We've got a customer with a warehouse for heavy steel pallets who needs a rail-guided transfer cart: it runs along an aisle, stops at a station and takes a pallet on or hands it off sideways. Pallets weigh up to 12 t, measure 1,200 x 1,200 mm and have flat runners 145 mm wide all round underneath. The stations are all on one side, with driven chains whose tops are 910 mm above the floor. The first site has two stations 4,080 mm apart; later ones need up to about 20 m of travel. I want 18 m/min or more along the aisle, 5 m/min or more sideways, and stops within 5 mm of the station.

Cart, track and power feed must fit a strip 1.8 m wide on a plain concrete floor, and the cart can't be longer than 2.5 m. The customer lifts it in with a 3 t crane. There's a 380 V three-phase supply, fused at 16 A, at the end of the aisle. It works two shifts a day in a dry, dusty hall. It has to stop by itself for anything left on the track, have an emergency stop, and be drivable by hand from beside the track.

We'd build about 20 a year, and it's a middle-priced machine: solid, nothing fancy. Remember what we are, a steel fabrication shop. Our lathe takes nothing over about 300 mm, and a welded frame this size won't go on our mill.

# The design

**1. The worst load is a pallet halfway across the edge**

I take the cart as about 2,050 kg, so it runs at about 14 t loaded. In travel the pallet rests against its stops, slightly off centre, and the worst wheel carries about 44 kN. During transfer I assume that all 12 t can bear on the station-side end of the conveyor. Then one wheel sees about 76 kN and its axle box about 70 kN. These cases size the track, axles and frame.

**2. Two chains carry the runners**

- A roller deck loses. A stiff pallet can bear on two rollers, so each would need to take 59 kN, and every roller needs bearings and a drive.
- Two chain strands 1,080 mm apart lie under the runners. I use duplex 20B-2 chain with straight side plates. The plate edges slide on a steel track, so the rollers meet only the sprockets. The edges are about 26 mm wide together: 117.7 kN / (2 x 1,090 x 26) is about 2 MPa.
- The tracks are 450 HB wear steel and curve down at both ends. The end idlers lie about 6 mm low, so the pallet doesn't bear on them.
- The flat track ends at 570 mm from the middle, 60 mm outside the rail. There 117.7 kN x 0.06 m = 7.1 kN m tips the cart, and its own weight holds with 20.1 x 0.51 = 10.3 kN m. Four claws round the rail heads catch anything beyond that.

**3. Girders outside the wheels**

Girders inside the rails, at 400 mm from the middle, would leave the end load hanging 170 mm beyond them. At 620 mm they stand outside it, directly under the conveyor's feet, and the space between is free for the drives.

Each girder is a box of two 12 mm S355 webs. They are deep between the axles and 200 mm high over the boxes. Beside the cabinet-end box, 53 kN x 0.18 m = 9.5 kN m on 160 cm³ gives 60 MPa, counting the webs alone.

The frame can't be milled after welding. The seats therefore stay as rolled: shims level the four axle boxes, wide holes let the axles be squared, and dowels are then reamed in.

**4. Wheels, axles and rail**

- Wheels are 300 mm, cast 42CrMo4 with hardened treads. On the rail's 24 mm flat, 44 kN gives about 660 MPa of contact pressure.
- Axles are C45, 80 mm at the wheel seats. In travel a box carries 43 kN, 96 mm outside the rail: 4.1 kN m on 50 cm³ is 82 MPa, before the stress raisers of shoulder and keyseat. With those, the fatigue life has to be worked out before release.
- Spherical roller bearings on adapter sleeves accept a frame that is only as straight as welding leaves it.
- The rail is 12 kg/m, on base plates every 600 mm. Taking PL/6, 44 kN gives 4.4 kN m on about 28 cm³, or 157 MPa. The transfer case gives 271 MPa. That margin is thin, so the rail needs an extra base plate at each station and must be tested under load.

**5. Two drives of one frame size**

| | Travel | Conveyor |
|---|---|---|
| Motor | 2.2 kW, 14.8 N m | 3 kW, 20.2 N m |
| Reducer | 63:1 | 98.9:1 |
| Output torque | 886 N m | 1,898 N m |
| Peak, against 3,000 N m rated | 1,594 N m | 2,847 N m |
| Force | 5.9 kN at the rail | 28.6 kN in the chains |
| Needed | 2.1 kN at 1.5 % rolling drag | 23.5 kN at friction 0.2 |
| Speed | 21.2 m/min | 5.9 m/min |

One driven axle is enough. It lies at the hatch end, where the loaded axle presses with 77 kN, so 5.9 kN asks for a grip of only 0.08.

Dry chains, at friction 0.3, would need 35 kN. That is above the rated pull and below the 42.9 kN peak, so a metered oiler feeds a brush on each chain.

One 60 mm shaft drives both strands. At peak, 21.5 kN per chain x 0.09 m bends it with 1.9 kN m, or 91 MPa; 1.4 kN m of torque makes that 108 MPa, before the keyseats. Each idler sees up to 43 kN, on two bearings of 60 kN static rating. The load stops are in one piece with the 15 mm inner side plates. If one stop takes the whole peak pull 50 mm above its root, it sees 42.9 x 50 / 10.2 cm³ = 210 MPa in S355.

**6. A cable, not a battery**

With each motor running a quarter of the time at full power, two shifts use about 21 kWh. That is some 700 kg of lead battery, plus charging. A drag chain in a floor trough feeds 380 V instead and can be lengthened with the track. The cable is 12 mm and bends at R100.

The 800 x 600 x 280 mm cabinet is let into one end, flush with the deck. A fan blows through filter mats against the dust. Motor and signal cables run in separate trays.

**7. Stopping**

- Steel pins on the floor mark the stations. The controller counts the distance by encoder, creeps the last 150 mm and stops when an inductive sensor meets the pin.
- The 7 N m travel brake gives 7 x 63 / 0.15 = 2.9 kN, which stops 14 t in about 0.3 m. The ultrasonic sensors look 0.6 m ahead at speed.
- Limit switches act ahead of the buffers. The loaded cart brings 0.9 kJ, and a pair of buffers takes 1.5 kJ.
- The stop button and the radio handset's stop drop both contactors and set both brakes.
- A fence keeps people out from the sides, and we send a locking safety switch for every gate. A signal of their own would need a second cable through the drag chain, so the switches cut the supply instead. Asking to open a gate, or forcing it, drops two contactors in a gate box ahead of the floor box: both drives stop and both brakes set. The cart takes about 2 s to stop, and the lock frees the gate after 3 s. Once the gate is shut, the cart waits for its reset and is driven by hand to a pin, as its count is lost.

**Making, at 20 a year**

- Laser-cut plate and sawn bar, channel and tube, MIG welded: frame, conveyor frame, base plates and buffer stands. No dies.
- Laser-cut and folded sheet: skirts, cover and cabinet. Screw holes are wide, to take up what folding and welding stray.
- Sand casting: wheels and axle boxes.
- Milled round, then ground: wheels and axle ends, as both exceed the lathe.
- Turned: pins, spacers, box caps and sensor holders.
- Bought: rails, motors, reducers, chains, sprockets, bearings, buffers, oiler and all electrics.

**Assembly and service**

1. Weld the frame, tap it and paint it. Bolt on claws and strikers, then the sensors below the deck, the oiler and the wired cabinet.
2. Slide the reducer on the driven axle, press the wheels against their shoulders and fit the boxes.
3. Shim, square and dowel both wheelsets.
4. Build the conveyor aside, lower it by its cross ties onto dowels and bolt it down.
5. Run the cables, then fit skirts, cover and deck sensors.
6. On site, level the track and roll the cart on from one end, so that the claws run in under the rail heads. Then set the last buffers and wire the gates' switches to the gate box.

The chains are tensioned from above with every cover on. The take-up covers three pitches, about 2.8 % of wear.

**Check against the brief**

| Target | Verdict |
|---|---|
| 12 t | Girders met by calculation, and conveyor pull if friction stays at 0.2; that friction, rail, axle shoulders and the rest of the frame to be tested under load |
| Chain tops 910 mm | Met; shims level them |
| Stations 4,080 mm apart | Met: 4.87 m between the points where the limit switches trip, on one 7.5 m rail length; longer by adding track. For 20 m the drag chain's upper run, then some 10 m long, also needs guides, which aren't drawn yet |
| 18 and 5 m/min | Met: 21.2 and 5.9 |
| Stop within 5 mm | To be tested |
| 1.8 m strip | Met: 1.64 m from skirt screws to trough |
| Plain concrete floor | Not shown: 76 kN on one 60 x 80 mm packer is 16 MPa; ask the customer for the slab's strength and thickness |
| 2.5 m long | Met: 2.24 m over latch and stop button |
| 3 t crane | Met by estimate: 2,370 kg even with one length of track; to be weighed |
| 380 V, 16 A | Met: 5.4 kW in all, the motors draw 5 and 6.6 A, and the two drives never run together |
| Stops for obstacles | To be tested, also with low things, as the sensors sit 335 mm up; any they miss call for more sensors lower down |
| Emergency stop, hand control | Met: stop button on the cabinet door, stop and drive buttons on the handset |
| Middle price | Not costed |
| Two shifts, dusty hall | Cabinet filtered; how fast dust wears the oiled chains and tracks is open and needs a running test |

Weak spots, all still open:

- The rail needs an extra base plate under the loaded wheel at each station, which isn't in the model yet. At the first, that wheel stands 20 mm from mid-span.
- The guides have square ends, so a station must bring the pallet within 45 mm of the middle. If the customer can't confirm that, the ends must be flared.
- Pallets without a cross runner can pass beside the load stops if their side runners are narrow. The 145 mm runners do meet them; whether other pallets will come must be asked.
- The sensors look only along the track. There is no bumper or scanner, so the cart must not run by itself until the aisle is fenced and every gate's switch is wired to the gate box. The fence and its switches are fitted on site and aren't in the model.

design.py (build123d, millimetres) builds the pieces and their assembly, and ends with product, the parts list, where each made piece names the folder of its shop programs. Its other words: bodies: what moves as one, the first standing still; joins: how the copies of a body hold; joints: a tree, each at 0 in the pose drawn; stops: copies that meet at the end of a range; couples: gears, screws, belts and cables; followers: pushed along until they touch; cables: drawn only; order: each copy with the way it comes from, and how far; show: about six seconds of the product at work; stands: false if it is held, hung or bolted down; mounted: what a wall, door or bench holds; carries: the load of its use; yearly: how many are made in a year; spec: the ratings, loads, sizes and flows of such a product; drives: what moves each axis; tools: tool points with their payload. Part 1 of 5:

FILE: design.py
"""Rail guided transfer cart with a two-strand cross conveyor, on one length of its track."""
import math
from itertools import accumulate

from build123d import *


# ---------------------------------------------------------------- body
WIDTH, LENGTH, CORNER = 1500, 2200, 90
SKIRT_Z, DECK_Z = 175, 895
SKIN, DECK_T, SEAM = 3, 5, 1  # sheet thicknesses
BAY_Y, BAY_LENGTH, LEDGE_Z = -100, 1220, 760  # the conveyor's bay in the deck
BAY_ENDS = (BAY_Y - BAY_LENGTH / 2, BAY_Y + BAY_LENGTH / 2)
DECK_UNDER = DECK_Z - DECK_T
DECK_BACK = 30  # between the posts the decks stand back from the bay, to let the conveyor down
PORT_X, PORT_Z, PORT_D, PORT_RECESS = 510, 335, 80, 21
HATCH_W, HATCH_H, HATCH_Z, DOOR_GAP = 490, 140, 303, 2
SCREW_Z, SKIRT_HOLE, PANEL_HOLE = 195, 9, 7.5  # wide holes take up what folding and welding stray
END_SCREWS = [310 * k for k in range(-2, 3)]
BAY_SCREWS = [BAY_Y + 287 * k for k in range(-2, 3)]
HATCH_WING_SCREWS, CABINET_WING_SCREWS = [-970, -740], [540, 750, 970]
POST_SCREWS = [360, 500, 680, 865]  # all posts are drilled alike, and a wing takes only the top screw
APRON_SCREW_X = 388
EDGE_SCREWS, EDGE_STRIP = [250, 500, 680], (40, 12)  # down each edge of the side panels, into a flat bar
LEDGE_SCREW_X, LEDGE_SCREWS = 735, [-400, 0, 400]
EYE_X, EYE_Y = 555, 965
GUIDE_GAP, ANGLE, ANGLE_T = 1290, 50, 5
COVER_W, COVER_T, COVER_TOP, COVER_DROP = 1450, 3, 884, 120
COVER_SCREW_Y, COVER_SINK = 430, 9

# ---------------------------------------------------------------- track
RAIL_X, RAIL_LENGTH = 510, 7500  # the track is butt-welded from such lengths, as many as the site needs
RAIL_H, RAIL_HEAD, RAIL_FOOT, RAIL_WEB, RAIL_TOE, RAIL_CORNER = 70, 38, 70, 8, 7, 7  # 12 kg/m light rail, GB/T 11264
BASE_L, BASE_W, BASE_T, BASE_Z, BASE_PITCH = 250, 100, 12, 33, 600
STATION_Y = -980
BASE_YS = [STATION_Y + BASE_PITCH * k for k in range(-8, 5)]
TRACK_Y = (BASE_YS[0] + BASE_YS[-1]) / 2
RAIL_Z = BASE_Z + BASE_T
RAIL_TOP = RAIL_Z + RAIL_H
ANCHOR_X, ANCHOR_SLOT = 88, (36, 16.2)
CLEAT_L, CLEAT_H, CLEAT_T = 24, 19, 12
PACKER = (60, 80)  # sawn to the height that the floor leaves under each base plate
BUFFER_X, BUFFER_Y, BUFFER_Z = 600, RAIL_LENGTH / 2 + 65, 115  # the buffers' faces, from the track's middle
BUFFER_D, BUFFER_L, BUFFER_STUD = 100, 100, 30  # two take 1.5 kJ, and the loaded cart brings 0.9 kJ
STAND_FOOT, STAND_BOLTS, STAND_POST, STAND_STUD = (160, 260, 20), (110, 200), (100, 50, 145), (16, 42)
LIMIT_X, LIMIT_AHEAD, LIMIT_LEAD = 130, 350, 85  # a switch trips one loaded braking distance ahead of its buffers, that far along its cam
END_CAM, END_CAM_RAMP, END_CAM_Z, CAM_SCREWS, CAM_SCREW_UP = (470, 90, 20), (70, 40), 55, (60, 410), 20
CAM_FOOT, CAM_FOOT_T, CAM_ANCHORS, CAM_SETTING = (80, 80, 105), 6, 44, 20  # slots set the cam from the rails' top, whatever the floor
FLAGS = [(42, STATION_Y), (-30, -5060)]
FLAG_PLATE, FLAG_HOLES, FLAG_D, FLAG_H, FLAG_THREAD, FLAG_ROUND = (120, 60, 10), 90, 22, 150, 30, 6
TROUGH_X, TROUGH_W, TROUGH_H, TROUGH_T, TROUGH_L = 830, 110, 60, 2, RAIL_LENGTH / 4
TROUGH_HOLES = [(x, k * (TROUGH_L / 2 - 150)) for k in (-1, 0, 1) for x in (-17, 17)]
TROUGH_YS = [TRACK_Y + k * (TROUGH_L + SEAM) for k in (-1.5, -0.5, 0.5, 1.5)]
DRAG_W, DRAG_H, DRAG_PITCH, DRAG_SIDE, DRAG_BAR = 66, 44, 62.5, 7, 4
DRAG_R, DRAG_END, DRAG_STUD, SUPPLY_D = 100, 80, (6, 56), 12  # the supply cable bends at over 8 diameters
DRAG_LINKS, DRAG_START = 106, TROUGH_YS[0] + TROUGH_HOLES[0][1] + DRAG_END / 2  # the lower run and its fixed end
DRAG_BEND_Y = DRAG_START + DRAG_LINKS * DRAG_PITCH
TOW_Y, TOW_T, TOW_HOLES, TOW_THREAD = 420, 6, 48, 14
GATE_BOX, GATE_BOX_AT = (180, 200, 250), (-40, -300, 0)  # its place from the floor box, beyond the cart's reach even with the buffers pressed flat

# ---------------------------------------------------------------- frame
GIRDER_X, GIRDER_W, GIRDER_END, GIRDER_TOP = 620, 120, 990, 620
WEB_T, FLANGE_W, FLANGE_T = 12, 174, 15
BELLY_Z, BELLY_FLAT, BELLY_RISE, BELLY_T, BELLY_R = 215, 380, 520, 10, 25
SEAT_W, SEAT_L, SEAT_T = 140, 340, 30
CHANNEL_H, CHANNEL_W, CHANNEL_T, MID_TOP = 160, 65, 8, 450
TUBE, TUBE_T, TUBE_R = 40, 6, 8
CORNER_PLATE_X, CORNER_PLATE_T = (445, 740), 20
LEG = (40, 110)  # the webs reach down behind each striker: width at the foot and at the top
STRIKER_W, STRIKER_T, STRIKER_Z, STRIKER_TOP = 100, 20, 70, 280
STRIKER_SCREWS = [(x, 245) for x in (590, 630)]
# The claws hang between the axles, so that they stray no further than the flanges allow and never leave the rails
CLAW_W, CLAW_T, CLAW_Z, CLAW_TOP, CLAW_HOOK, CLAW_PLAY = 70, 20, 70, 440, 23, 8
JAW_W, JAW_TOP, CLAW_TIP = 100, 150, 13  # each tip, from the rail's middle, lies 4 under its head and 9 from its web
CLAW_SCREWS, CLAW_HOLE, CLAW_DOWELS, CLAW_DOWEL = (330, 410), 20, 40, (10, 28)  # centred on its rail in wide holes, then reamed and dowelled
BOSS, EYE_THREAD = (60, 50, 70), 35
HANGER_W, HANGER_EYE, HANGER_T, HANGER_GAP = 60, 60, 12, 70
TRAY_X, TRAY_Y, TRAY_W, TRAY_H, TRAY_L = (-400, -150), 60, 80, 35, 920
WEB_TOP = GIRDER_TOP - FLANGE_T
SPAN = 2 * GIRDER_X - GIRDER_W
INNER_X, INNER_Y = WIDTH / 2 - SKIN, LENGTH / 2 - SKIN
TUBE_X, TUBE_Y, SILL_TOP = INNER_X - TUBE / 2, INNER_Y - TUBE / 2, SKIRT_Z + TUBE
DECK_CUT, MITRE = 2 * TUBE_X - TUBE, 22.5

# ---------------------------------------------------------------- wheelsets
WHEEL_D, WHEEL_W, FLANGE_D, FLANGE_ROOT, FLANGE_TIP, FLANGE_PLAY = 300, 80, 340, 24, 18, 2.8  # the play each way, until the cone meets the rail's corner
WHEEL_WEB, HUB_D, RIM_D, FLANGE_ROUND, WHEEL_PRESS, WHEEL_LEAD, WEB_HOLE = 36, 150, 236, 4, 0.08, 2.5, 9
AXLE_Y, AXLE_D, AXLE_L, WHEEL_BORE, SEAL_BORE, JOURNAL_D = 700, 90, 1290, 80, 75, 65  # each step is smaller, so that a wheel touches only its own seat
SEAL_TRACK, JOURNAL_X, SHOULDER_R, STEP_R = (552, 575), 581, 2, 4
AXLE_KEY, WHEEL_KEY, SHAFT_KEY, MOTOR_KEY = (25, 14, 9), (22, 14, 9), (18, 11, 7), (8, 7, 4)  # DIN 6885: width, height, depth in the shaft
WHEEL_KEY_L, DRIVE_KEY_L, SPROCKET_KEY_L = 63, 180, 80
ROLLER_D, ROLLER_W, ROLLER_BORE, ROLLER_SPLIT = 160, 37, 75, 118  # spherical roller bearing 21315 K, its bore tapered 1 in 12
SLEEVE_L, SLEEVE_BACK, SLEEVE_NUT = 55, 3, (98, 15)  # adapter sleeve H315, drawn tight on the journal wherever its box stands
FLOAT, FIX_RING = 1.6, (159.6, 147, 1.5)  # room on each side of a bearing; rings fill it on one side of the cart
BOX_BORE, SEAT_GRIP = ROLLER_D + 0.04, 0.015  # a standing outer ring slides in its seat, a turning one is pressed
SEAL_D, SEAL_W = 100, 10
BOX_X, BOX_W, BOX_D, BOX_UP, BOX_FOOT, BOX_FOOT_L, BOX_LIP, BOX_LIP_D, BOX_RELIEF, BOX_DRAFT = 606, 96, 220, 108, 32, 330, 6, 81, 4, 1.5
# The seats stay as welded: shims level the four boxes, wide holes let the axles be squared, and then the seats are reamed through the boxes for dowels
SHIM_T, BOX_HOLE, BOX_BOLTS, BOX_SPOT, BOX_SPOT_DEPTH, BOX_DOWEL = 2, 20, (52, 280), 34, 3, (12, 60)
CAP_D, CAP_T, CAP_PCD, CAP_BORE, CAP_FLOOR, CAP_THREAD = 212, 14, 192, 144, 10, 22
AXLE_Z = RAIL_TOP + WHEEL_D / 2
SEAT_Z = AXLE_Z + BOX_UP + SHIM_T
FLANGE_SLOPE = 2 * (FLANGE_ROOT - FLANGE_TIP) / (FLANGE_D - WHEEL_D)
FLANGE_RIDE = RAIL_CORNER * (1 + FLANGE_SLOPE - math.hypot(1, FLANGE_SLOPE))  # how far the flange's root passes over the rail's side
WHEEL_X = round(RAIL_X - RAIL_HEAD / 2 + FLANGE_RIDE - FLANGE_PLAY - FLANGE_ROOT)  # the back of the flange, and the axle's shoulder

# ---------------------------------------------------------------- reducers and brake motors, one frame size on both axes
TRAVEL_GEARS, CONVEYOR_GEARS = (135, 18, 84, 10), (138, 15, 86, 8)  # pitch radii: output wheel, its pinion, first wheel, input pinion
LAY_X, INPUT_X = sum(TRAVEL_GEARS[:2]), sum(TRAVEL_GEARS)
TRAVEL_RATIO, CONVEYOR_RATIO = (a / b * c / d for a, b, c, d in (TRAVEL_GEARS, CONVEYOR_GEARS))
CASE_W, CASE_WALL, CASE_R, ADAPTER_Z, HOLLOW_D, HOLLOW_L, INPUT_SCREW_Z = 180, 10, (152, 100), 150, 115, 240, 123
LUG_REACH, TRAVEL_LUG_UP, LUG_D, LUG_T, BUSH_D, BUSH_TUBE, BUSH_L = 370, 90, 84, 60, 60, 40, 68  # the bush's tube has 2 of play in its fork
B5_D, B5_SPIGOT, B5_PCD, B5_T, MOTOR_SHAFT = 250, 180, 215, 14, 28  # IEC frame 100, flange FF215
MOTOR_D, MOTOR_L, COWL_L, JUNCTION_Z, JUNCTION_UP = 200, 280, 130, 130, 130
TRAVEL_NM, CONVEYOR_NM, MOTOR_RPM, EFFICIENCY = 14.8, 20.2, 1420, 0.95
TRAVEL_PEAK, CONVEYOR_PEAK = 1.8, 1.5  # the inverters' limits, which keep both reducers under their 3000 N m
TRAVEL_DRIVE_X, CONVEYOR_DRIVE_Y = -300, 150

# ---------------------------------------------------------------- conveyor
STRAND_PITCH, CHAIN_TOP, IDLER_X, IDLER_Z = 1080, 910, 665, 834  # the idlers lie 6 under the track's crown, so that no load bears on them
STRAND_YS = (BAY_Y - STRAND_PITCH / 2, BAY_Y + STRAND_PITCH / 2)
# Chain 20B-2, ISO 606, with straight side plates: their edges carry the load and slide on the track, and the rollers meet only the sprockets
PITCH, ROLLER, LINK_PIN, ROW, CHAIN_INSIDE, LINK_H = 31.75, 19.05, 10.19, 36.45, 19.56, 26.4
CHAIN_W, LINK_W, OUTER_PLATE = 80, 65.5, (25, 3.5)  # over the pins, over the inner links; an outer plate's height and thickness
IDLER_TEETH, DRIVE_TEETH, TOOTH_W, TOOTH_UP, IDLER_HUB, SPROCKET_HUB = 11, 13, 18.2, 8, 78, 96
IDLER_R, DRIVE_R = (PITCH / 2 / math.sin(math.pi / z) for z in (IDLER_TEETH, DRIVE_TEETH))
SHAFT_X, SHAFT_Z, SHAFT_D, SHAFT_L, SHAFT_NOTCH = 370, 610, 60, 1190, 66
TAKE_UP_X, TAKE_UP_Z, TAKE_UP_SLOT = 240, 695, (690, 785)  # the idler rises by three pitches of chain, 2.8 % of wear
CHEEK_T, CHEEK_GAP, CHEEK_TOP, CHEEK_EAR, CHEEK_END, CHEEK_NOSE, CHEEK_THREAD = 15, 92, 860, 890, 700, 744, 18
CHEEK_OUT = CHEEK_GAP / 2 + CHEEK_T
GUARD_T, GUARD_Z = 5, (LEDGE_Z + 5, IDLER_Z + 14)  # ends where it is still within 6 of the chain
FOOT_L, FOOT_OUT, FOOT_IN, FOOT_T, FOOT_BOLTS, FOOT_BOLT_IN, FOOT_DOWEL = 120, 70, 112, 15, 68, 88, (16, 50)
FLANGE_RELIEF, FOOT_RELIEF, RELIEF_R = 33, 30, 5  # room between the side plates for the chain, which hangs slack there while a load is drawn on
TIE, TIE_T, TIE_R, TIE_XS = 60, 5, 8, (-500, SHAFT_X - LUG_REACH, 500)
TRACK_L, TRACK_W, TRACK_T, GROOVE_W, TRACK_SCREWS = 1200, 120, 30, 76, [280 * k for k in range(-2, 3)]
CROWN, RAMP_R = 570, 200  # the track curves down beyond the crown, which ends 60 outside the rails
TRACK_BED = round(CHAIN_TOP - LINK_H - CHEEK_TOP, 1)
FILLER_IN, FILLER_GAP = 44, 2  # from the strand's middle, and from the deck
PIN_D, PIN_HEAD, PIN_PLAY, PIN_TIP, SLIP = 30, (40, 6), 0.2, 6, 0.02
RING_GROOVE, RING_D, RING_T = (28.6, 1.6), 35, 1.5  # retaining ring DIN 471, 30 x 1.5
PIN_SHIM = (42, 30.1, 1)  # DIN 988, picked to suit the welded width
BARREL_D, BARREL_W = 62, 25  # sealed spherical roller bearing BS2-2206, 60 kN static
SPACER_D, SPACER_BORE, SPACER_L = 38, 30.2, 13.5  # leave each idler 1.5 of play between its cheeks
TAKE_UP_L, LUG_SIZE, LUG_TOP, KEEPER_T, KEEPER_REACH, KEEPER_THREAD = 176, (60, 30, 56), 886, 4, 30, 12
TAKE_UP_Y, LUG_X, LUG_NOTCH = CHEEK_OUT + LUG_SIZE[1] / 2, TAKE_UP_X - KEEPER_REACH / 2, LUG_SIZE[0] + 4
OILER_X, OILER, OILER_SCREWS, OILER_CARTRIDGE, OIL_TUBE = 200, (70, 80, 70), 90, (66, 130), 4  # behind the hatch
BRUSH, BRUSH_HAIR, BRUSH_SCREWS, BRUSH_THREAD = (50, 20, 84), (30, 20, 70), 32, 18  # along the chain, toward it, across it
UNIT_SQUARE, UNIT_HOLES, UNIT_T, UNIT_L = 175, 143, 18, 68  # flange unit UCF212
STOP_FACE, STOP_TOP, STOP_TIP = -680, 970, 28
TIE_L, TIE_Z = STRAND_PITCH - 2 * CHEEK_OUT, COVER_TOP - COVER_T - TIE / 2
COVER_L = TIE_L - 4

# ---------------------------------------------------------------- cabinet
CAB_W, CAB_H, CAB_D, CAB_T, CAB_RIM = 800, 600, 280, 2, 23
CAB_Y, CAB_Z = LENGTH / 2 - CAB_D, DECK_Z - CAB_H / 2  # its back, its middle
CAB_BAY = CAB_W / 2 + 3
DOOR_W, DOOR_H, DOOR_FLANGE = CAB_W - 2 * (CAB_RIM + DOOR_GAP), CAB_H - 2 * (CAB_RIM + DOOR_GAP), 16
SCREEN, SCREEN_CUT, SCREEN_UP = (214, 158), (198, 142), 100  # 7 inch panel and its cut-out
SCREEN_DEPTH, CLIP_IN, CLIP_PITCH = 39, 9, 90
BUTTON_X, BUTTON_UP, BUTTON_HOLE = [80 * k for k in range(2, -3, -1)], -50, 22.5  # IEC 60947 holes of 22
LIGHT_X, LIGHT_Y, LIGHT_D, LIGHT_BASE, LIGHT_TIER, LIGHT_PCD = -337, 918, 50, 125, 61, 64
LIGHT_RING, LIGHT_SEAM = 5, 45
HINGE_IN, HINGE_BACK, HINGE_Z = 12, 5, (44, 190)  # pivot from the door's edge and inner face
GUTTER, GUTTER_BACK = (688, 516), 34  # the opening inside the gutter behind the door, and its depth
GASKET_W, GASKET_T, GASKET_SQUEEZE = 12, 6, 2
HATCH_LATCH = dict(x=217, up=0, size=(30, 115), round=3, spindle=0, screws=(-51, 51), reach=42, grip=SKIN)
DOOR_LATCH = dict(x=320, up=-5, size=(28, 90), round=13, spindle=-25, screws=(5, 33), reach=42, grip=GUTTER_BACK)
TAB, STUD_COLLAR = (30, 20, 6), 2
CAB_BOLTS = [(x, z) for x in (-300, 300) for z in (490, 560)]
PLATE_BOLTS = [(x, z) for x in (-320, 320) for z in (525, 700)]
STUD_D, STUD_L = 22, 20
PLATE_W, PLATE_H, PLATE_T, PLATE_Z = 680, 440, 4, 630
PLATE_Y = CAB_Y + CAB_T + STUD_L + PLATE_T
DIN_L, DIN_ZS, DIN_SCREWS = 670, (450, 790), [-320, 0, 320]  # top-hat rail 35 x 7.5, IEC 60715
FAN, FAN_T, FAN_HOLES, FAN_Y, FAN_Z = 120, 38, 105, 975, 600
FILTER_T, FILTER_MAT, MAT_GRIP, CLINCH = 12, (124, 94, 9), 10, (7.9, 2, 5.4, 0.9)  # a mat stands out of its cassette's open top
VENTS = [(1, FAN_Z), (-1, 450), (-1, 700)]  # side and height of each field of slots
GLAND_Z = 345
GLAND_X = dict(front=-325, travel_encoder=-280, conveyor_encoder=-225, left=-170, travel=-110, conveyor=-50, earth=60, right=180, supply=300)
SWITCHGEAR = {  # on the upper rail: width, height, depth, places
    "Isolator": (72, 84, 70, [300]), "Breaker": (54, 82, 70, [228, 170, 112]), "Contactor": (45, 78, 90, [52, 2]),
    "Power supply": (50, 110, 115, [-48]), "Safety relay": (67.5, 100, 115, [-110]), "PLC": (110, 100, 75, [-203]), "Radio receiver": (70, 100, 60, [-295])}
MODULES = {  # screwed to the plate: width, height, depth, places
    "Inverter": (90, 150, 140, [210, 90]), "Braking resistor": (60, 150, 30, [-30]), "Brake rectifier": (40, 70, 40, [-150, -220])}
MODULE_Z, MODULE_TAB, STRIP = 610, 9, (660, 50, 48)
ANTENNA_X, ANTENNA_Y, ANTENNA_L, ANTENNA_STUD = -310, 960, 200, 12  # hangs under the cabinet and reaches below the skirt

# ---------------------------------------------------------------- sensors and what lies on the deck
PROFILE, PROFILE_L, PROFILE_X, PROFILE_Y, PROFILE_SCREWS, PROFILE_BORE, PROFILE_SINK = 40, 500, 482, -900, [-230, 120], 10, 17  # slot 8 profile
PROFILE_CAP = 4
PROFILE_CORE, PROFILE_PEG = 6.8, 8
EYE_SENSORS, BRACKET_W, BRACKET_H, BRACKET_T, SENSOR_SCREWS, SENSOR_LEAD = [-644, -289, 680], 40, 52, 3, (25, 39), 24
BRACKET_EAR = 25
GROMMETS, GROMMET_Y, GROMMET_HOLE = [-612, -262, 680], -962, 12
INSERT_D, INSERT_L, INSERT_SCREWS, INSERT_TAP, INSERT_THREAD = 90, 86, 62, 18, 36  # behind the panel
PROBE_L = 61  # M18 x 1 barrel ahead of its nut
FLAG_BRACKET, FLAG_BRACKET_T, FLAG_BRACKET_SCREWS = (150, 165, 95), 5, [-45, 45]
FLAG_BRACKET_Y = -INNER_Y + 5 + FLAG_BRACKET[1] / 2
LIMIT_Y, LIMIT_Z, LIMIT_BODY, LIMIT_HEAD, LIMIT_HOLES = -955, 205, (40, 80, 40), 40, (30, 60)  # EN 50041, its pivot at y and z
LEVER_L, LEVER_REST, LEVER_SWING, LEVER_ROLLER = 80, 20, 70, (22, 14)  # the contacts open at 15 degrees, and the cam turns it 32
HUB_L, HUB_SCREWS = 190, 170
BATTEN, BATTEN_X = (1255, 40, 95), -258
BOARD, BOARD_X = (190, 250, 40), 688
FLAT_BAR, FLAT_BAR_AT = (500, 30, 10), (-125, -555)
HANDSET_AT = (-556, 905)

CLEAR = {4: 4.5, 5: 5.5, 6: 6.6, 8: 9, 10: 11, 12: 13.5, 14: 15.5, 16: 17.5, 20: 22}  # clearance holes, ISO 273
X, Y, Z = Vector(1, 0, 0), Vector(0, 1, 0), Vector(0, 0, 1)
SIDES = (-1, 1)
UP = (Align.CENTER, Align.CENTER, Align.MIN)
DOWN = (Align.CENTER, Align.CENTER, Align.MAX)


# ================================================================ sketches and features that many pieces share
def at(x, y, z, axis=Z, across=None):
    """A place whose own z lies along axis, and its own x along across."""
    return Location(Plane((x, y, z), across or (Y if abs(axis.X) > 0.9 else X), axis))


def ring(pcd, count, start=0):
    return [(pcd / 2 * math.cos(a), pcd / 2 * math.sin(a)) for a in (math.radians(start + 360 * k / count) for k in range(count))]


def grid(dx, dy):
    return [(i * dx / 2, j * dy / 2) for i in SIDES for j in SIDES]


def drill(places, d, depth):
    """Holes that go depth into the piece against each place's own z."""
    with Locations(*places):
        Cylinder(d / 2, depth, align=DOWN, mode=Mode.SUBTRACT)


def outline(points, plane=Plane.XY, radius=0):
    with BuildSketch(mode=Mode.PRIVATE) as sketch:
        with BuildLine():
            Polyline(*points, close=True)
        make_face()
        if radius:
            fillet(sketch.vertices(), radius)
    return plane * sketch.sketch


def folded(points, t, r, plane=Plane.XY):
    """The section of a folded sheet: points run along its outside, and every fold turns left."""
    path = [Vector(p) for p in points]
    ways = [(b - a).normalized() for a, b in zip(path, path[1:])]
    normals = [Z.cross(way) for way in ways]
    inner = [p + (m + n) * (t / (1 + m.dot(n))) for p, m, n in zip(path, normals[:1] + normals, normals + normals[-1:])]
    with BuildSketch(mode=Mode.PRIVATE) as sketch:
        with BuildLine():
            for side, radius in ((path, r + t), (inner, r)):
                here = side[0]
                for corner, before, after in zip(side[1:], ways, ways[1:]):
                    back = radius * before.cross(after).Z / (1 + before.dot(after))
                    Line(here, corner - before * back)
                    here = corner + after * back
                    TangentArc(corner - before * back, here, tangent=before)
                Line(here, side[-1])
            Line(path[0], inner[0])
            Line(path[-1], inner[-1])
        make_face()
    return plane * sketch.sketch


def turned(points):
    """A body of revolution about z, from (radius, z) points."""
    revolve(outline(points, Plane.XZ), Axis.Z)


def hexagon(flats, z, height):
    with BuildSketch(Plane.XY.offset(z), mode=Mode.PRIVATE) as sketch:
        RegularPolygon(flats / 2, 6, major_radius=False)
    extrude(Plane.XY.offset(z) * sketch.sketch_local, height, dir=Z)


def key_room(bore, key):
    return bore / 2 + key[1] - key[2] + 0.3


def keyway(bore, key, z, length):
    """The slot for a key in a hub, toward +x."""
    with Locations((0, 0, z)):
        Box(key_room(bore, key), key[0], length, align=(Align.MIN, Align.CENTER, Align.MIN), mode=Mode.SUBTRACT)


def keyseats(d, key, seats):
    """Round-ended seats, each (middle, length), on the +x side of a shaft along z."""
    for z, length in seats:
        with BuildSketch(Plane((d / 2, 0, z), Z, X), mode=Mode.PRIVATE) as slot:
            SlotOverall(length, key[0])
        extrude(Plane((d / 2, 0, z), Z, X) * slot.sketch_local, -key[2], mode=Mode.SUBTRACT)


def plate(length, width, t, holes=(), radius=0):
    """A flat plate on z = 0 with holes (x, y, d)."""
    with BuildPart() as part:
        with BuildSketch():
            RectangleRounded(length, width, radius) if radius else Rectangle(length, width)
            for x, y, d in holes:
                with Locations((x, y)):
                    Circle(d / 2, mode=Mode.SUBTRACT)
        extrude(amount=t)
    return part.part


def bush(d, bore, length, edge=0):
    with BuildPart() as part:
        Cylinder(d / 2, length, align=UP)
        Cylinder(bore / 2, length, align=UP, mode=Mode.SUBTRACT)
        if edge:
            chamfer(part.edges().filter_by(GeomType.CIRCLE), edge)
    return part.part


def square_tube(length, holes=(), mitre=0, side=TUBE, wall=TUBE_T, r=TUBE_R):
    """Square tube along x, length on its middle line, with tapped holes (place, d) in one wall. A mitre shortens the +y side."""
    cut = side * math.tan(math.radians(mitre))
    with BuildPart() as part:
        with BuildSketch(Plane.YZ):
            RectangleRounded(side, side, r)
            RectangleRounded(side - 2 * wall, side - 2 * wall, r - wall, mode=Mode.SUBTRACT)
        extrude(amount=length / 2 + cut, both=True)
        if mitre:
            ends = [(-length / 2 - cut, -side), (length / 2 + cut, -side), (length / 2 - cut, side), (-length / 2 + cut, side)]
            extrude(outline(ends), side, both=True, mode=Mode.INTERSECT)
        for place, d in holes:
            drill([place], d, wall + 1)
    return part.part


def channel_bar(holes=()):
    """A cross member along x, its back on y = 0 and its flanges toward +y."""
    with BuildPart() as part:
        with BuildSketch(Plane.YZ):
            Rectangle(CHANNEL_W, CHANNEL_H, align=(Align.MIN, Align.CENTER))
            with Locations((CHANNEL_T, 0)):
                Rectangle(CHANNEL_W, CHANNEL_H - 2 * CHANNEL_T, align=(Align.MIN, Align.CENTER), mode=Mode.SUBTRACT)
        extrude(amount=SPAN / 2, both=True)
        for place, d in holes:
            drill([place], d, CHANNEL_T)
    return part.part


# ================================================================ track
def make_rail():
    head, foot, web = RAIL_HEAD / 2, RAIL_FOOT / 2, RAIL_WEB / 2
    half = [(foot, 0), (foot, RAIL_TOE), (foot - 10, RAIL_TOE), (web, 14), (web, RAIL_H - 21), (head, RAIL_H - 17), (head, RAIL_H)]
    with BuildPart() as part:
        with BuildSketch(Plane.XZ) as section:
            Polygon(*half, *[(-x, z) for x, z in reversed(half)], align=None)
            fillet(section.vertices().group_by(Axis.Y)[-1], RAIL_CORNER)
        extrude(amount=RAIL_LENGTH / 2, both=True)
    return part.part


def make_base_plate():
    with BuildPart() as part:
        with BuildSketch():
            RectangleRounded(BASE_L, BASE_W, 3)
            with Locations(*[(s * ANCHOR_X, 0) for s in SIDES]):
                SlotOverall(*ANCHOR_SLOT, mode=Mode.SUBTRACT)
        extrude(amount=BASE_T)
    return part.part


def make_rail_packer():
    with BuildPart() as part:
        Box(*PACKER, BASE_Z, align=UP)
    return part.part


def make_anchor():
    with BuildPart() as part:
        with Locations((0, 0, RAIL_Z)):
            Cylinder(8, RAIL_Z, align=DOWN)  # cut off at the floor, which it is bonded 125 deep into
        hexagon(24, 0, 13)
    return part.part


def make_rail_cleat():
    """Hooks over the rail's toe, whose edge is x = 0, and is welded to the base plate once the rail is lined."""
    points = [(0, 0), (CLEAT_L, 0), (CLEAT_L, RAIL_TOE), (8, CLEAT_H), (-20, CLEAT_H), (-20, RAIL_TOE + 5), (-10, RAIL_TOE), (0, RAIL_TOE)]
    with BuildPart() as part:
        extrude(outline(points), CLEAT_T / 2, both=True)
    return part.part


def make_buffer_foot():
    return plate(*STAND_FOOT, [(x, y, CLEAR[16]) for x, y in grid(*STAND_BOLTS)], 10)


BUFFER_TAP = at(0, STAND_POST[1] / 2, BUFFER_Z - STAND_FOOT[2], Y)


def make_buffer_post():
    with BuildPart() as part:
        Box(*STAND_POST, align=UP)
        drill([BUFFER_TAP], 12, STAND_POST[1])
    return part.part


def make_buffer():
    with BuildPart() as part:
        Cylinder(BUFFER_D / 2, BUFFER_L, align=UP)
        fillet(part.edges().sort_by(Axis.Z)[-1], 10)
        Cylinder(6, BUFFER_STUD, align=DOWN)
    return part.part


def floor_stud(d, high):
    with BuildPart() as part:
        Cylinder(d / 2, high, align=UP)  # cut off at the floor, which it is bonded 8 diameters deep into
        chamfer(part.edges().sort_by(Axis.Z)[-1], d / 8)
    return part.part


CAM_TAPS = [at(x, CAM_SCREW_UP, END_CAM[2] / 2) for x in CAM_SCREWS]


def make_end_cam():
    """Stands on edge; its ramp begins over the origin, and its top holds the lever turned until the buffers are home."""
    (length, high, t), (run, rise) = END_CAM, END_CAM_RAMP
    with BuildPart() as part:
        with BuildSketch() as sketch:
            Polygon((0, 0), (length, 0), (length, high), (run, high), (0, high - rise), align=None)
            fillet(sketch.vertices(), 10)
        extrude(amount=t / 2, both=True)
        drill(CAM_TAPS, 10, t)
    return part.part


def make_cam_foot():
    """An angle with its back on x = 0 and its sole toward -x."""
    sole, wide, high = CAM_FOOT
    with BuildPart() as part:
        extrude(folded([(-sole, 0), (0, 0), (0, high)], CAM_FOOT_T, 8, Plane.XZ), wide / 2, both=True)
        with BuildSketch(Plane.YZ):
            with Locations((0, END_CAM_Z + CAM_SCREW_UP)):
                SlotCenterToCenter(CAM_SETTING, CLEAR[10], rotation=90)
        extrude(amount=-CAM_FOOT_T, mode=Mode.SUBTRACT)
        drill([at(20 - sole, s * CAM_ANCHORS / 2, CAM_FOOT_T) for s in SIDES], CLEAR[10], CAM_FOOT_T)
    return part.part


FLAG_ANCHORS = [(s * FLAG_HOLES / 2, 0, CLEAR[10]) for s in SIDES]


def make_flag_plate():
    return plate(*FLAG_PLATE, [(0, 0, CLEAR[16]), *FLAG_ANCHORS], 5)


def make_flag_pin():
    with BuildPart() as part:
        turned([(0, 0), (6.5, 0), (8, 1.5), (8, FLAG_THREAD), (FLAG_D / 2, FLAG_THREAD + 5), (FLAG_D / 2, FLAG_H), (0, FLAG_H)])
        fillet(part.edges().sort_by(Axis.Z)[-1], FLAG_ROUND)
    return part.part


def make_trough():
    half = TROUGH_W / 2
    with BuildPart() as part:
        extrude(folded([(-half, TROUGH_H), (-half, 0), (half, 0), (half, TROUGH_H)], TROUGH_T, TROUGH_T, Plane.XZ), TROUGH_L / 2, both=True)
        drill([at(x, y, TROUGH_T) for x, y in TROUGH_HOLES], CLEAR[6], TROUGH_T)
    return part.part


def drag_chain_end(y):
    """An end bracket, whose strain relief grips the cable."""
    with Locations((0, y, 0)):
        Box(DRAG_W, DRAG_END, DRAG_H)
    drill([at(0, y + DRAG_END / 2, 0, Y)], SUPPLY_D, DRAG_END)


def make_drag_chain_run():
    """The lower run along +y from its fixed end bracket, with a pair of cross bars on every second link."""
    length = DRAG_LINKS * DRAG_PITCH
    edge = [(k * DRAG_PITCH + dy, DRAG_H / 2 - dz) for k in range(DRAG_LINKS) for dy, dz in ((0, 8), (6, 0), (DRAG_PITCH - 6, 0))] + [(length, DRAG_H / 2 - 8)]
    side = Face(Wire.make_polygon([(0, y, z) for y, z in edge + [(y, -z) for y, z in reversed(edge)]]))
    bars = [Pos(0, (k + 0.5) * DRAG_PITCH, s * (DRAG_H - DRAG_BAR - 1) / 2) for k in range(0, DRAG_LINKS, 2) for s in SIDES]
    with BuildPart() as part:
        drag_chain_end(-DRAG_END / 2)
        drill([at(x, -DRAG_END / 2, DRAG_H / 2) for x, y in TROUGH_HOLES[:2]], CLEAR[6], DRAG_H)
        extrude([Pos(x) * side for x in (-DRAG_W / 2, DRAG_W / 2 - DRAG_SIDE)], DRAG_SIDE, dir=X, clean=False)
        add([bar * Solid.make_box(DRAG_W - DRAG_SIDE, 36, DRAG_BAR, Plane(((DRAG_SIDE - DRAG_W) / 2, -18, -DRAG_BAR / 2))) for bar in bars], clean=False)
    return part.part


DRAG_LOW = TROUGH_T + DRAG_H / 2
DRAG_HIGH = DRAG_LOW + 2 * DRAG_R
DRAG_TAPS = [at(-DRAG_W / 2, s * TOW_HOLES / 2, 0, -X) for s in SIDES]


def make_drag_chain_loop():
    """The upper run, from its end bracket at the origin, and the bend down to the lower run."""
    reach = DRAG_BEND_Y - TOW_Y
    with BuildPart() as part:
        for x in (-DRAG_W / 2, DRAG_W / 2 - DRAG_SIDE):
            with BuildSketch(Plane.YZ.offset(x)):
                with Locations((reach, -DRAG_R)):
                    Circle(DRAG_R + DRAG_H / 2)
                    Circle(DRAG_R - DRAG_H / 2, mode=Mode.SUBTRACT)
                    Rectangle(4 * DRAG_R, 4 * DRAG_R, align=(Align.MAX, Align.CENTER), mode=Mode.SUBTRACT)
                with Locations((reach, DRAG_H / 2 + 1 - 2 * DRAG_R)):
                    Rectangle(4 * DRAG_R, 2 * DRAG_H, align=(Align.CENTER, Align.MAX), mode=Mode.SUBTRACT)
                with Locations((reach, 0)):
                    Rectangle(reach, DRAG_H, align=(Align.MAX, Align.CENTER))
            extrude(amount=DRAG_SIDE)
        with Locations(*[(0, reach - 2 * k * DRAG_PITCH - 20, s * (DRAG_H - DRAG_BAR) / 2) for k in range(int(reach / 2 / DRAG_PITCH)) for s in SIDES]):
            Box(DRAG_W - 2 * DRAG_SIDE, 36, DRAG_BAR)
        drag_chain_end(0)
        drill(DRAG_TAPS, 6, TOW_THREAD)
    return part.part


def make_floor_box():
    with BuildPart() as part:
        Box(100, 120, 80, align=UP)
        fillet(part.edges().filter_by(Axis.Z), 8)
        with Locations(*[at(0, s * 60, DRAG_LOW, Y * s) for s in SIDES]):
            Cylinder(12, 25, align=UP)
        with Locations(*[at(-50, s * 20, 14, -X) for s in SIDES]):
            Cylinder(8, 18, align=UP)
    return part.part


def make_gate_box():
    """The supply and the gates' loop enter at -y, and the switched supply leaves at +y for the floor box."""
    half = GATE_BOX[1] / 2
    with BuildPart() as part:
        Box(*GATE_BOX, align=UP)
        fillet(part.edges().filter_by(Axis.Z), 8)
        with Locations(at(-GATE_BOX_AT[0], half, DRAG_LOW, Y), *[at(s * 40, -half, DRAG_LOW, -Y) for s in SIDES]):
            Cylinder(12, 25, align=UP)
    return part.part


TOW_X, TOW_Z = TROUGH_X - DRAG_W / 2, SKIRT_Z - TOW_T


def make_tow_arm():
    """Reaches out from under the side sill and up beside the drag chain's end; the origin is its outer corner."""
    with BuildPart() as part:
        extrude(folded([(TUBE_X - TUBE / 2 - TOW_X, 0), (0, 0), (0, DRAG_HIGH + DRAG_H / 2 - TOW_Z)], TOW_T, 8, Plane.XZ), DRAG_END / 2, both=True)
        for y in (-TOW_HOLES / 2, TOW_HOLES / 2):
            drill([at(TUBE_X - TOW_X, y, TOW_T), at(0, y, DRAG_HIGH - TOW_Z, X)], CLEAR[6], TOW_T)
    return part.part


def make_cable_clip():
    """A bridge over the supply cable, standing on z = 0."""
    with BuildPart() as part:
        extrude(folded([(8, 0), (8, 14.5), (-8, 14.5), (-8, 0)], 1.5, 3, Plane.YZ), 8, both=True)
    return part.part


# ================================================================ welded frame
BELLY = [(-BELLY_RISE, SEAT_Z + SEAT_T), (-BELLY_FLAT, BELLY_Z), (BELLY_FLAT, BELLY_Z), (BELLY_RISE, SEAT_Z + SEAT_T)]


def make_girder_web():
    leg = [(GIRDER_END - LEG[1], SEAT_Z + SEAT_T), (GIRDER_END - LEG[0], SKIRT_Z), (GIRDER_END, SKIRT_Z), (GIRDER_END, WEB_TOP)]
    points = [*leg, *[(-y, z) for y, z in reversed(leg)], *BELLY]
    with BuildPart() as part:
        with BuildSketch() as sketch:
            Polygon(*[(y, z - WEB_TOP) for y, z in points], align=None)
            fillet(sketch.vertices().filter_by_position(Axis.X, -BELLY_FLAT - 1, BELLY_FLAT + 1), BELLY_R)
        extrude(amount=WEB_T)
    return part.part


FOOT_YS = [strand + way * FOOT_BOLT_IN for strand, way in zip(STRAND_YS, (1, -1))]
FLANGE_HOLES = [(s * FOOT_BOLTS / 2, y) for y in FOOT_YS for s in SIDES]


def make_girder_flange():
    """One edge is relieved under each strand, where the chain rises from its drive sprocket."""
    with BuildPart() as part:
        add(plate(FLANGE_W, 2 * GIRDER_END, FLANGE_T, [*[(x, y, 16) for x, y in FLANGE_HOLES], (0, FOOT_YS[0], FOOT_DOWEL[0])]))
        with BuildSketch():
            with Locations(*[(-FLANGE_W / 2, y) for y in STRAND_YS]):
                RectangleRounded(2 * FLANGE_RELIEF, CHEEK_GAP, RELIEF_R)
        extrude(amount=FLANGE_T, mode=Mode.SUBTRACT)
    return part.part


def make_belly_flange():
    rise = BELLY[0][1] - BELLY_Z
    slope = math.atan2(rise, BELLY_RISE - BELLY_FLAT)
    knee = (BELLY_FLAT + BELLY_T * math.tan(slope / 2), -BELLY_T)
    tip = (BELLY_RISE + BELLY_T * math.sin(slope), rise - BELLY_T * math.cos(slope))
    with BuildPart() as part:
        extrude(folded([(-tip[0], tip[1]), (-knee[0], knee[1]), knee, tip], BELLY_T, BELLY_R, Plane.YZ), SEAT_W / 2, both=True)
    return part.part


BOX_BOLT_HOLES, BOX_DOWEL_HOLES = grid(*BOX_BOLTS), [(0, s * BOX_BOLTS[1] / 2) for s in SIDES]
SEAT_HOLES = [(x + BOX_X - GIRDER_X, y, d) for holes, d in ((BOX_BOLT_HOLES, 16), (BOX_DOWEL_HOLES, BOX_DOWEL[0])) for x, y in holes]


def make_box_seat():
    return plate(SEAT_W, SEAT_L, SEAT_T, SEAT_HOLES)


def make_box_shim():
    return plate(BOX_W, BOX_FOOT_L, SHIM_T, [*[(x, y, BOX_HOLE) for x, y in BOX_BOLT_HOLES], *[(x, y, 16) for x, y in BOX_DOWEL_HOLES]], 5)


END_MEMBER_Z = WEB_TOP - CHANNEL_H / 2
END_MEMBER_HOLES = [*[(at(x, 0, z - END_MEMBER_Z, -Y), CLEAR[8]) for x, z in CAB_BOLTS], *[(at(x + s * pitch / 2, 0, 0, -Y), 5) for x, pitch in ((0, HUB_SCREWS), (OILER_X, OILER_SCREWS)) for s in SIDES]]


def make_end_member():
    return channel_bar(END_MEMBER_HOLES)


MID_MEMBER_Z = MID_TOP - CHANNEL_H / 2
CLAW_TAPS, CLAW_PINS = [(0, z) for z in CLAW_SCREWS], [(s * CLAW_DOWELS / 2, sum(CLAW_SCREWS) / 2) for s in SIDES]
MID_MEMBER_HOLES = [(at(s * RAIL_X + x, 0, z - MID_MEMBER_Z, -Y), d) for s in SIDES for holes, d in ((CLAW_TAPS, CLAW_HOLE), (CLAW_PINS, CLAW_DOWEL[0])) for x, z in holes]


def make_mid_member():
    return channel_bar(MID_MEMBER_HOLES)


CORNER_TAPS = [(x - PORT_X, z - PORT_Z) for x, z in STRIKER_SCREWS]


def make_corner_plate():
    """Closes the girder, takes the lift of its eye bolt, and carries a striker and the port's sensor, which is its origin."""
    (x0, x1), leg = CORNER_PLATE_X, (BUFFER_X - STRIKER_W / 2, GIRDER_X + GIRDER_W / 2)
    points = [(x0, SILL_TOP + 40), (x0 + 40, SILL_TOP), (leg[0], SILL_TOP), (leg[0], SKIRT_Z), (leg[1], SKIRT_Z), (leg[1], SILL_TOP), (x1, SILL_TOP), (x1, DECK_UNDER), (x0, DECK_UNDER)]
    with BuildPart() as part:
        with BuildSketch():
            Polygon(*[(x - PORT_X, z - PORT_Z) for x, z in points], align=None)
            Circle(16, mode=Mode.SUBTRACT)
            with Locations(*[(0, s * INSERT_SCREWS / 2) for s in SIDES]):
                Circle(CLEAR[6] / 2, mode=Mode.SUBTRACT)
            with Locations(*CORNER_TAPS):
                Circle(8, mode=Mode.SUBTRACT)
        extrude(amount=CORNER_PLATE_T / 2, both=True)
    return part.part


STRIKER_MIDDLE = (STRIKER_Z + STRIKER_TOP) / 2
STRIKER_HOLES = [(x - BUFFER_X, z - STRIKER_MIDDLE, CLEAR[16]) for x, z in STRIKER_SCREWS]


def make_buffer_striker():
    return plate(STRIKER_W, STRIKER_TOP - STRIKER_Z, STRIKER_T, STRIKER_HOLES, 10)


def make_rail_claw():
    """Two jaws round the rail's head, so that one holds whichever way the cart has strayed; x = 0 is the rail's middle and y = 0 the floor."""
    hook, throat = CLAW_Z + CLAW_HOOK, RAIL_HEAD / 2 + CLAW_PLAY
    half = [(throat, RAIL_TOP + CLAW_PLAY), (throat, hook), (CLAW_TIP, hook), (CLAW_TIP, CLAW_Z), (JAW_W / 2, CLAW_Z), (JAW_W / 2, JAW_TOP), (CLAW_W / 2, JAW_TOP + 40), (CLAW_W / 2, CLAW_TOP)]
    with BuildPart() as part:
        with BuildSketch() as sketch:
            Polygon(*half, *[(-x, z) for x, z in reversed(half)], align=None)
            fillet([v for v in sketch.vertices() if abs(v.X) > throat + 1], 10)
            fillet(sketch.vertices().filter_by_position(Axis.X, -throat - 1, throat + 1).filter_by_position(Axis.Y, 0, JAW_TOP), 3)
        extrude(amount=CLAW_T)
        drill([at(x, z, CLAW_T) for x, z in CLAW_TAPS], 16, CLAW_T)
        drill([at(x, z, CLAW_T) for x, z in CLAW_PINS], CLAW_DOWEL[0], CLAW_T)
    return part.part


def make_eye_boss():
    with BuildPart() as part:
        Box(*BOSS, align=DOWN)
        drill([Location()], 20, EYE_THREAD)
    return part.part


SILL_CUT = TUBE * math.tan(math.radians(MITRE))
END_SILL_L, SIDE_SILL_L, CORNER_SILL_L = 2 * (INNER_X - CORNER) - SILL_CUT, 2 * (INNER_Y - CORNER) - SILL_CUT, CORNER * math.sqrt(2) - SILL_CUT
SIDE_SCREWS = HATCH_WING_SCREWS + BAY_SCREWS + CABINET_WING_SCREWS
APRON_XS, CABINET_RAIL_Z = [s * APRON_SCREW_X for s in SIDES], DECK_Z - CAB_H - TUBE / 2
APRON_SCREWS = [(x, z) for x in APRON_XS for z in (SCREW_Z, CABINET_RAIL_Z)]
CABINET_RAIL_HOLES = [(at(x, TUBE / 2, 0, Y), 6) for x in APRON_XS]
END_SILL_HOLES = [*[(at(x, -TUBE / 2, 0, -Y), 6) for x in END_SCREWS + APRON_XS], *[(at(x, 0, TUBE / 2), 6) for x in FLAG_BRACKET_SCREWS]]
SIDE_SILL_HOLES = [*[(at(y, -TUBE / 2, 0, -Y), 6) for y in SIDE_SCREWS], *[(at(TOW_Y + s * TOW_HOLES / 2, 0, -TUBE / 2, -Z), 6) for s in SIDES]]
POST_Z, POST_L = (SILL_TOP + DECK_UNDER) / 2, DECK_UNDER - SILL_TOP
POST_HOLES = [(at(z - POST_Z, 0, TUBE / 2), 6) for z in POST_SCREWS]
LEDGE_HOLES = [(at(y, TUBE_X - LEDGE_SCREW_X, TUBE / 2), 6) for y in LEDGE_SCREWS]
DECK_RAIL_L = 2 * INNER_X - 4
STRIP_L, STRIP_YS = LEDGE_Z - SKIN - TUBE - SILL_TOP, [BAY_Y + end * (BAY_LENGTH - EDGE_STRIP[0]) / 2 for end in SIDES]
STRIP_TAPS = [at(z - SILL_TOP, 0, EDGE_STRIP[1] / 2) for z in EDGE_SCREWS]


def make_end_sill():
    return square_tube(END_SILL_L, END_SILL_HOLES, MITRE)


def make_side_sill():
    return square_tube(SIDE_SILL_L, SIDE_SILL_HOLES, MITRE)


def make_corner_sill():
    return square_tube(CORNER_SILL_L, mitre=MITRE)


def make_post():
    return square_tube(POST_L, POST_HOLES)


def make_panel_strip():
    with BuildPart() as part:
        Box(STRIP_L, *EDGE_STRIP, align=(Align.MIN, Align.CENTER, Align.CENTER))
        drill(STRIP_TAPS, 6, EDGE_STRIP[1])
    return part.part


def make_ledge_rail():
    return square_tube(BAY_LENGTH, LEDGE_HOLES)


def make_deck_rail():
    return square_tube(DECK_RAIL_L)


def make_cabinet_rail():
    return square_tube(2 * CAB_BAY, CABINET_RAIL_HOLES)


def deck_sketch(depth):
    """An end deck with its outer edge on y = 0, reaching depth toward +y."""
    half = WIDTH / 2
    with BuildSketch(mode=Mode.PRIVATE) as sketch:
        Polygon((-half, depth), (-half, CORNER), (CORNER - half, 0), (half - CORNER, 0), (half, CORNER), (half, depth), align=None)
        fillet(sketch.vertices().filter_by_position(Axis.Y, 0, CORNER), 2 * SKIN)
        with Locations((0, depth)):
            RectangleRounded(DECK_CUT, 2 * DECK_BACK, 10, mode=Mode.SUBTRACT)
        with Locations(*[(s * EYE_X, LENGTH / 2 - EYE_Y) for s in SIDES]):
            Circle(CLEAR[20] / 2, mode=Mode.SUBTRACT)
    return sketch.sketch


PROFILE_BOLTS = [(s * (PROFILE_X + x), PROFILE_Y) for s in SIDES for x in PROFILE_SCREWS]


def make_hatch_deck():
    with BuildPart() as part:
        extrude(deck_sketch(LENGTH / 2 + BAY_ENDS[0]), DECK_T)
        drill([at(x, y + LENGTH / 2, DECK_T) for x, y in PROFILE_BOLTS], 5, DECK_T)
        drill([at(x, GROMMET_Y + LENGTH / 2, DECK_T) for x in GROMMETS], GROMMET_HOLE, DECK_T)
    return part.part

def make_cabinet_deck():
    with BuildPart() as part:
        extrude(deck_sketch(LENGTH / 2 - BAY_ENDS[1]), DECK_T)
        Box(2 * CAB_BAY, 2 * (CAB_D + 3), DECK_T, align=UP, mode=Mode.SUBTRACT)
    return part.part


def make_guide():
    """Equal angle along x, its heel on the axis and its legs along +y and +z."""
    with BuildPart() as part:
        extrude(outline([(0, 0), (ANGLE, 0), (ANGLE, ANGLE_T), (ANGLE_T, ANGLE_T), (ANGLE_T, ANGLE), (0, ANGLE)], Plane.YZ), WIDTH / 2, both=True)
    return part.part


def make_hanger():
    """One cheek of the fork that takes a reducer's reaction; it stands on y = 0."""
    with BuildPart() as part:
        with BuildSketch():
            Rectangle(HANGER_W, HANGER_EYE, align=(Align.CENTER, Align.MIN))
            with Locations((0, HANGER_EYE)):
                Circle(HANGER_W / 2)
                Circle(PIN_D / 2 + 0.25, mode=Mode.SUBTRACT)
        extrude(amount=HANGER_T / 2, both=True)
    return part.part


def make_cable_tray():
    half = TRAY_W / 2
    with BuildPart() as part:
        extrude(folded([(-half, TRAY_H), (-half, 0), (half, 0), (half, TRAY_H)], SKIN, SKIN, Plane.XZ), TRAY_L / 2, both=True)
    return part.part


# ================================================================ skirts and cover; the panels' origin is the middle of their end's lower edge
def wing_holes(side, end, ys, post_y):
    """Screw holes in the part of a panel that wraps round to a long side."""
    drill([at(side * WIDTH / 2, y - end * LENGTH / 2, SCREW_Z - SKIRT_Z, X * side) for y in ys], SKIRT_HOLE, SKIN)
    drill([at(side * WIDTH / 2, post_y - end * LENGTH / 2, POST_SCREWS[-1] - SKIRT_Z, X * side)], PANEL_HOLE, SKIN)


POST_YS, POST_X = (BAY_ENDS[0] - TUBE / 2, BAY_ENDS[1] + TUBE / 2), CAB_BAY + TUBE / 2


def make_hatch_panel():
    half, wing = WIDTH / 2, LENGTH / 2 + BAY_ENDS[0]
    with BuildPart() as part:
        extrude(folded([(-half, wing), (-half, CORNER), (CORNER - half, 0), (half - CORNER, 0), (half, CORNER), (half, wing)], SKIN, SKIN), DECK_UNDER - SKIRT_Z, dir=Z)
        with Locations((0, 0, HATCH_Z - SKIRT_Z)):
            Box(HATCH_W + 2 * DOOR_GAP, 2 * SKIN, HATCH_H + 2 * DOOR_GAP, mode=Mode.SUBTRACT)
        drill([at(s * PORT_X, 0, PORT_Z - SKIRT_Z, -Y) for s in SIDES], PORT_D, SKIN)
        drill([at(x, 0, SCREW_Z - SKIRT_Z, -Y) for x in END_SCREWS], SKIRT_HOLE, SKIN)
        for side in SIDES:
            wing_holes(side, -1, HATCH_WING_SCREWS, POST_YS[0])
    return part.part


def make_right_corner_panel():
    half, wing = WIDTH / 2, LENGTH / 2 - BAY_ENDS[1]
    with BuildPart() as part:
        extrude(folded([(half, -wing), (half, -CORNER), (half - CORNER, 0), (CAB_BAY, 0)], SKIN, SKIN), DECK_UNDER - SKIRT_Z, dir=Z)
        drill([at(PORT_X, 0, PORT_Z - SKIRT_Z, Y)], PORT_D, SKIN)
        drill([at(END_SCREWS[-1], 0, SCREW_Z - SKIRT_Z, Y)], SKIRT_HOLE, SKIN)
        drill([at(POST_X, 0, z - SKIRT_Z, Y) for z in POST_SCREWS], PANEL_HOLE, SKIN)
        wing_holes(1, 1, CABINET_WING_SCREWS, POST_YS[1])
    return part.part


def make_left_corner_panel():
    with BuildPart() as part:
        add(make_right_corner_panel())
        mirror(about=Plane.YZ, mode=Mode.REPLACE)
    return part.part


APRON_H = DECK_Z - CAB_H - SKIRT_Z - DOOR_GAP


def make_apron():
    holes = [*[(x, SCREW_Z, SKIRT_HOLE) for x in END_SCREWS[1:-1]], *[(x, z, PANEL_HOLE) for x, z in APRON_SCREWS]]
    return plate(2 * (CAB_BAY - SEAM), APRON_H, SKIN, [(x, z - SKIRT_Z - APRON_H / 2, d) for x, z, d in holes])


def make_side_panel():
    high = LEDGE_Z - SKIRT_Z
    with BuildPart() as part:
        extrude(folded([(0, 0), (0, high), (-TUBE - SKIN, high)], SKIN, SKIN, Plane.XZ), BAY_LENGTH / 2 - SEAM, both=True)
        drill([at(0, y - BAY_Y, SCREW_Z - SKIRT_Z, X) for y in BAY_SCREWS], SKIRT_HOLE, SKIN)
        drill([at(0, y - BAY_Y, z - SKIRT_Z, X) for y in STRIP_YS for z in EDGE_SCREWS], PANEL_HOLE, SKIN)
        drill([at(LEDGE_SCREW_X - WIDTH / 2, y, high) for y in LEDGE_SCREWS], PANEL_HOLE, SKIN)
    return part.part


COVER_HOLES = [(x, s * COVER_SCREW_Y) for s in SIDES for x in TIE_XS]


def make_middle_cover():
    half = COVER_W / 2
    with BuildPart() as part:
        extrude(folded([(half, -COVER_DROP), (half, 0), (-half, 0), (-half, -COVER_DROP)], COVER_T, COVER_T, Plane.XZ), COVER_L / 2, both=True)
        with Locations(*COVER_HOLES):
            CounterSinkHole(CLEAR[4] / 2, COVER_SINK / 2, COVER_T, 90)
        with BuildSketch():  # round the inner take-up lugs
            with Locations(*[(LUG_X, s * COVER_L / 2) for s in SIDES]):
                RectangleRounded(LUG_NOTCH, 2 * LUG_SIZE[1], 2)
        extrude(amount=-COVER_T, mode=Mode.SUBTRACT)
    return part.part


def make_deck_filler():
    """Shuts the slot between a strand and its deck. It lies on the track's margin and the cheek's ears; y = 0 is the strand's middle."""
    edge = (BAY_LENGTH - STRAND_PITCH) / 2 + DECK_BACK - FILLER_GAP
    with BuildPart() as part:
        with BuildSketch():
            with Locations((0, (FILLER_IN + edge) / 2)):
                RectangleRounded(DECK_CUT - 2 * FILLER_GAP, edge - FILLER_IN, 8)
            with Locations((LUG_X, edge)):
                RectangleRounded(LUG_NOTCH, 2 * (edge - TRACK_W / 2), 2, mode=Mode.SUBTRACT)
            with Locations(*[(x, TRACK_SCREW_Y) for x in TRACK_SCREWS]):
                Circle(CLEAR[6] / 2, mode=Mode.SUBTRACT)
        extrude(amount=DECK_T)
    return part.part


def latch_holes(latch):
    """In a door's own plane, seen from outside."""
    return [(latch["x"], latch["up"] + latch["spindle"], 19), *[(latch["x"], latch["up"] + y, CLEAR[4]) for y in latch["screws"]]]


def make_hatch():
    return plate(HATCH_W, HATCH_H, SKIN, latch_holes(HATCH_LATCH), 2)


def make_door_stop():
    return plate(*TAB, radius=2)
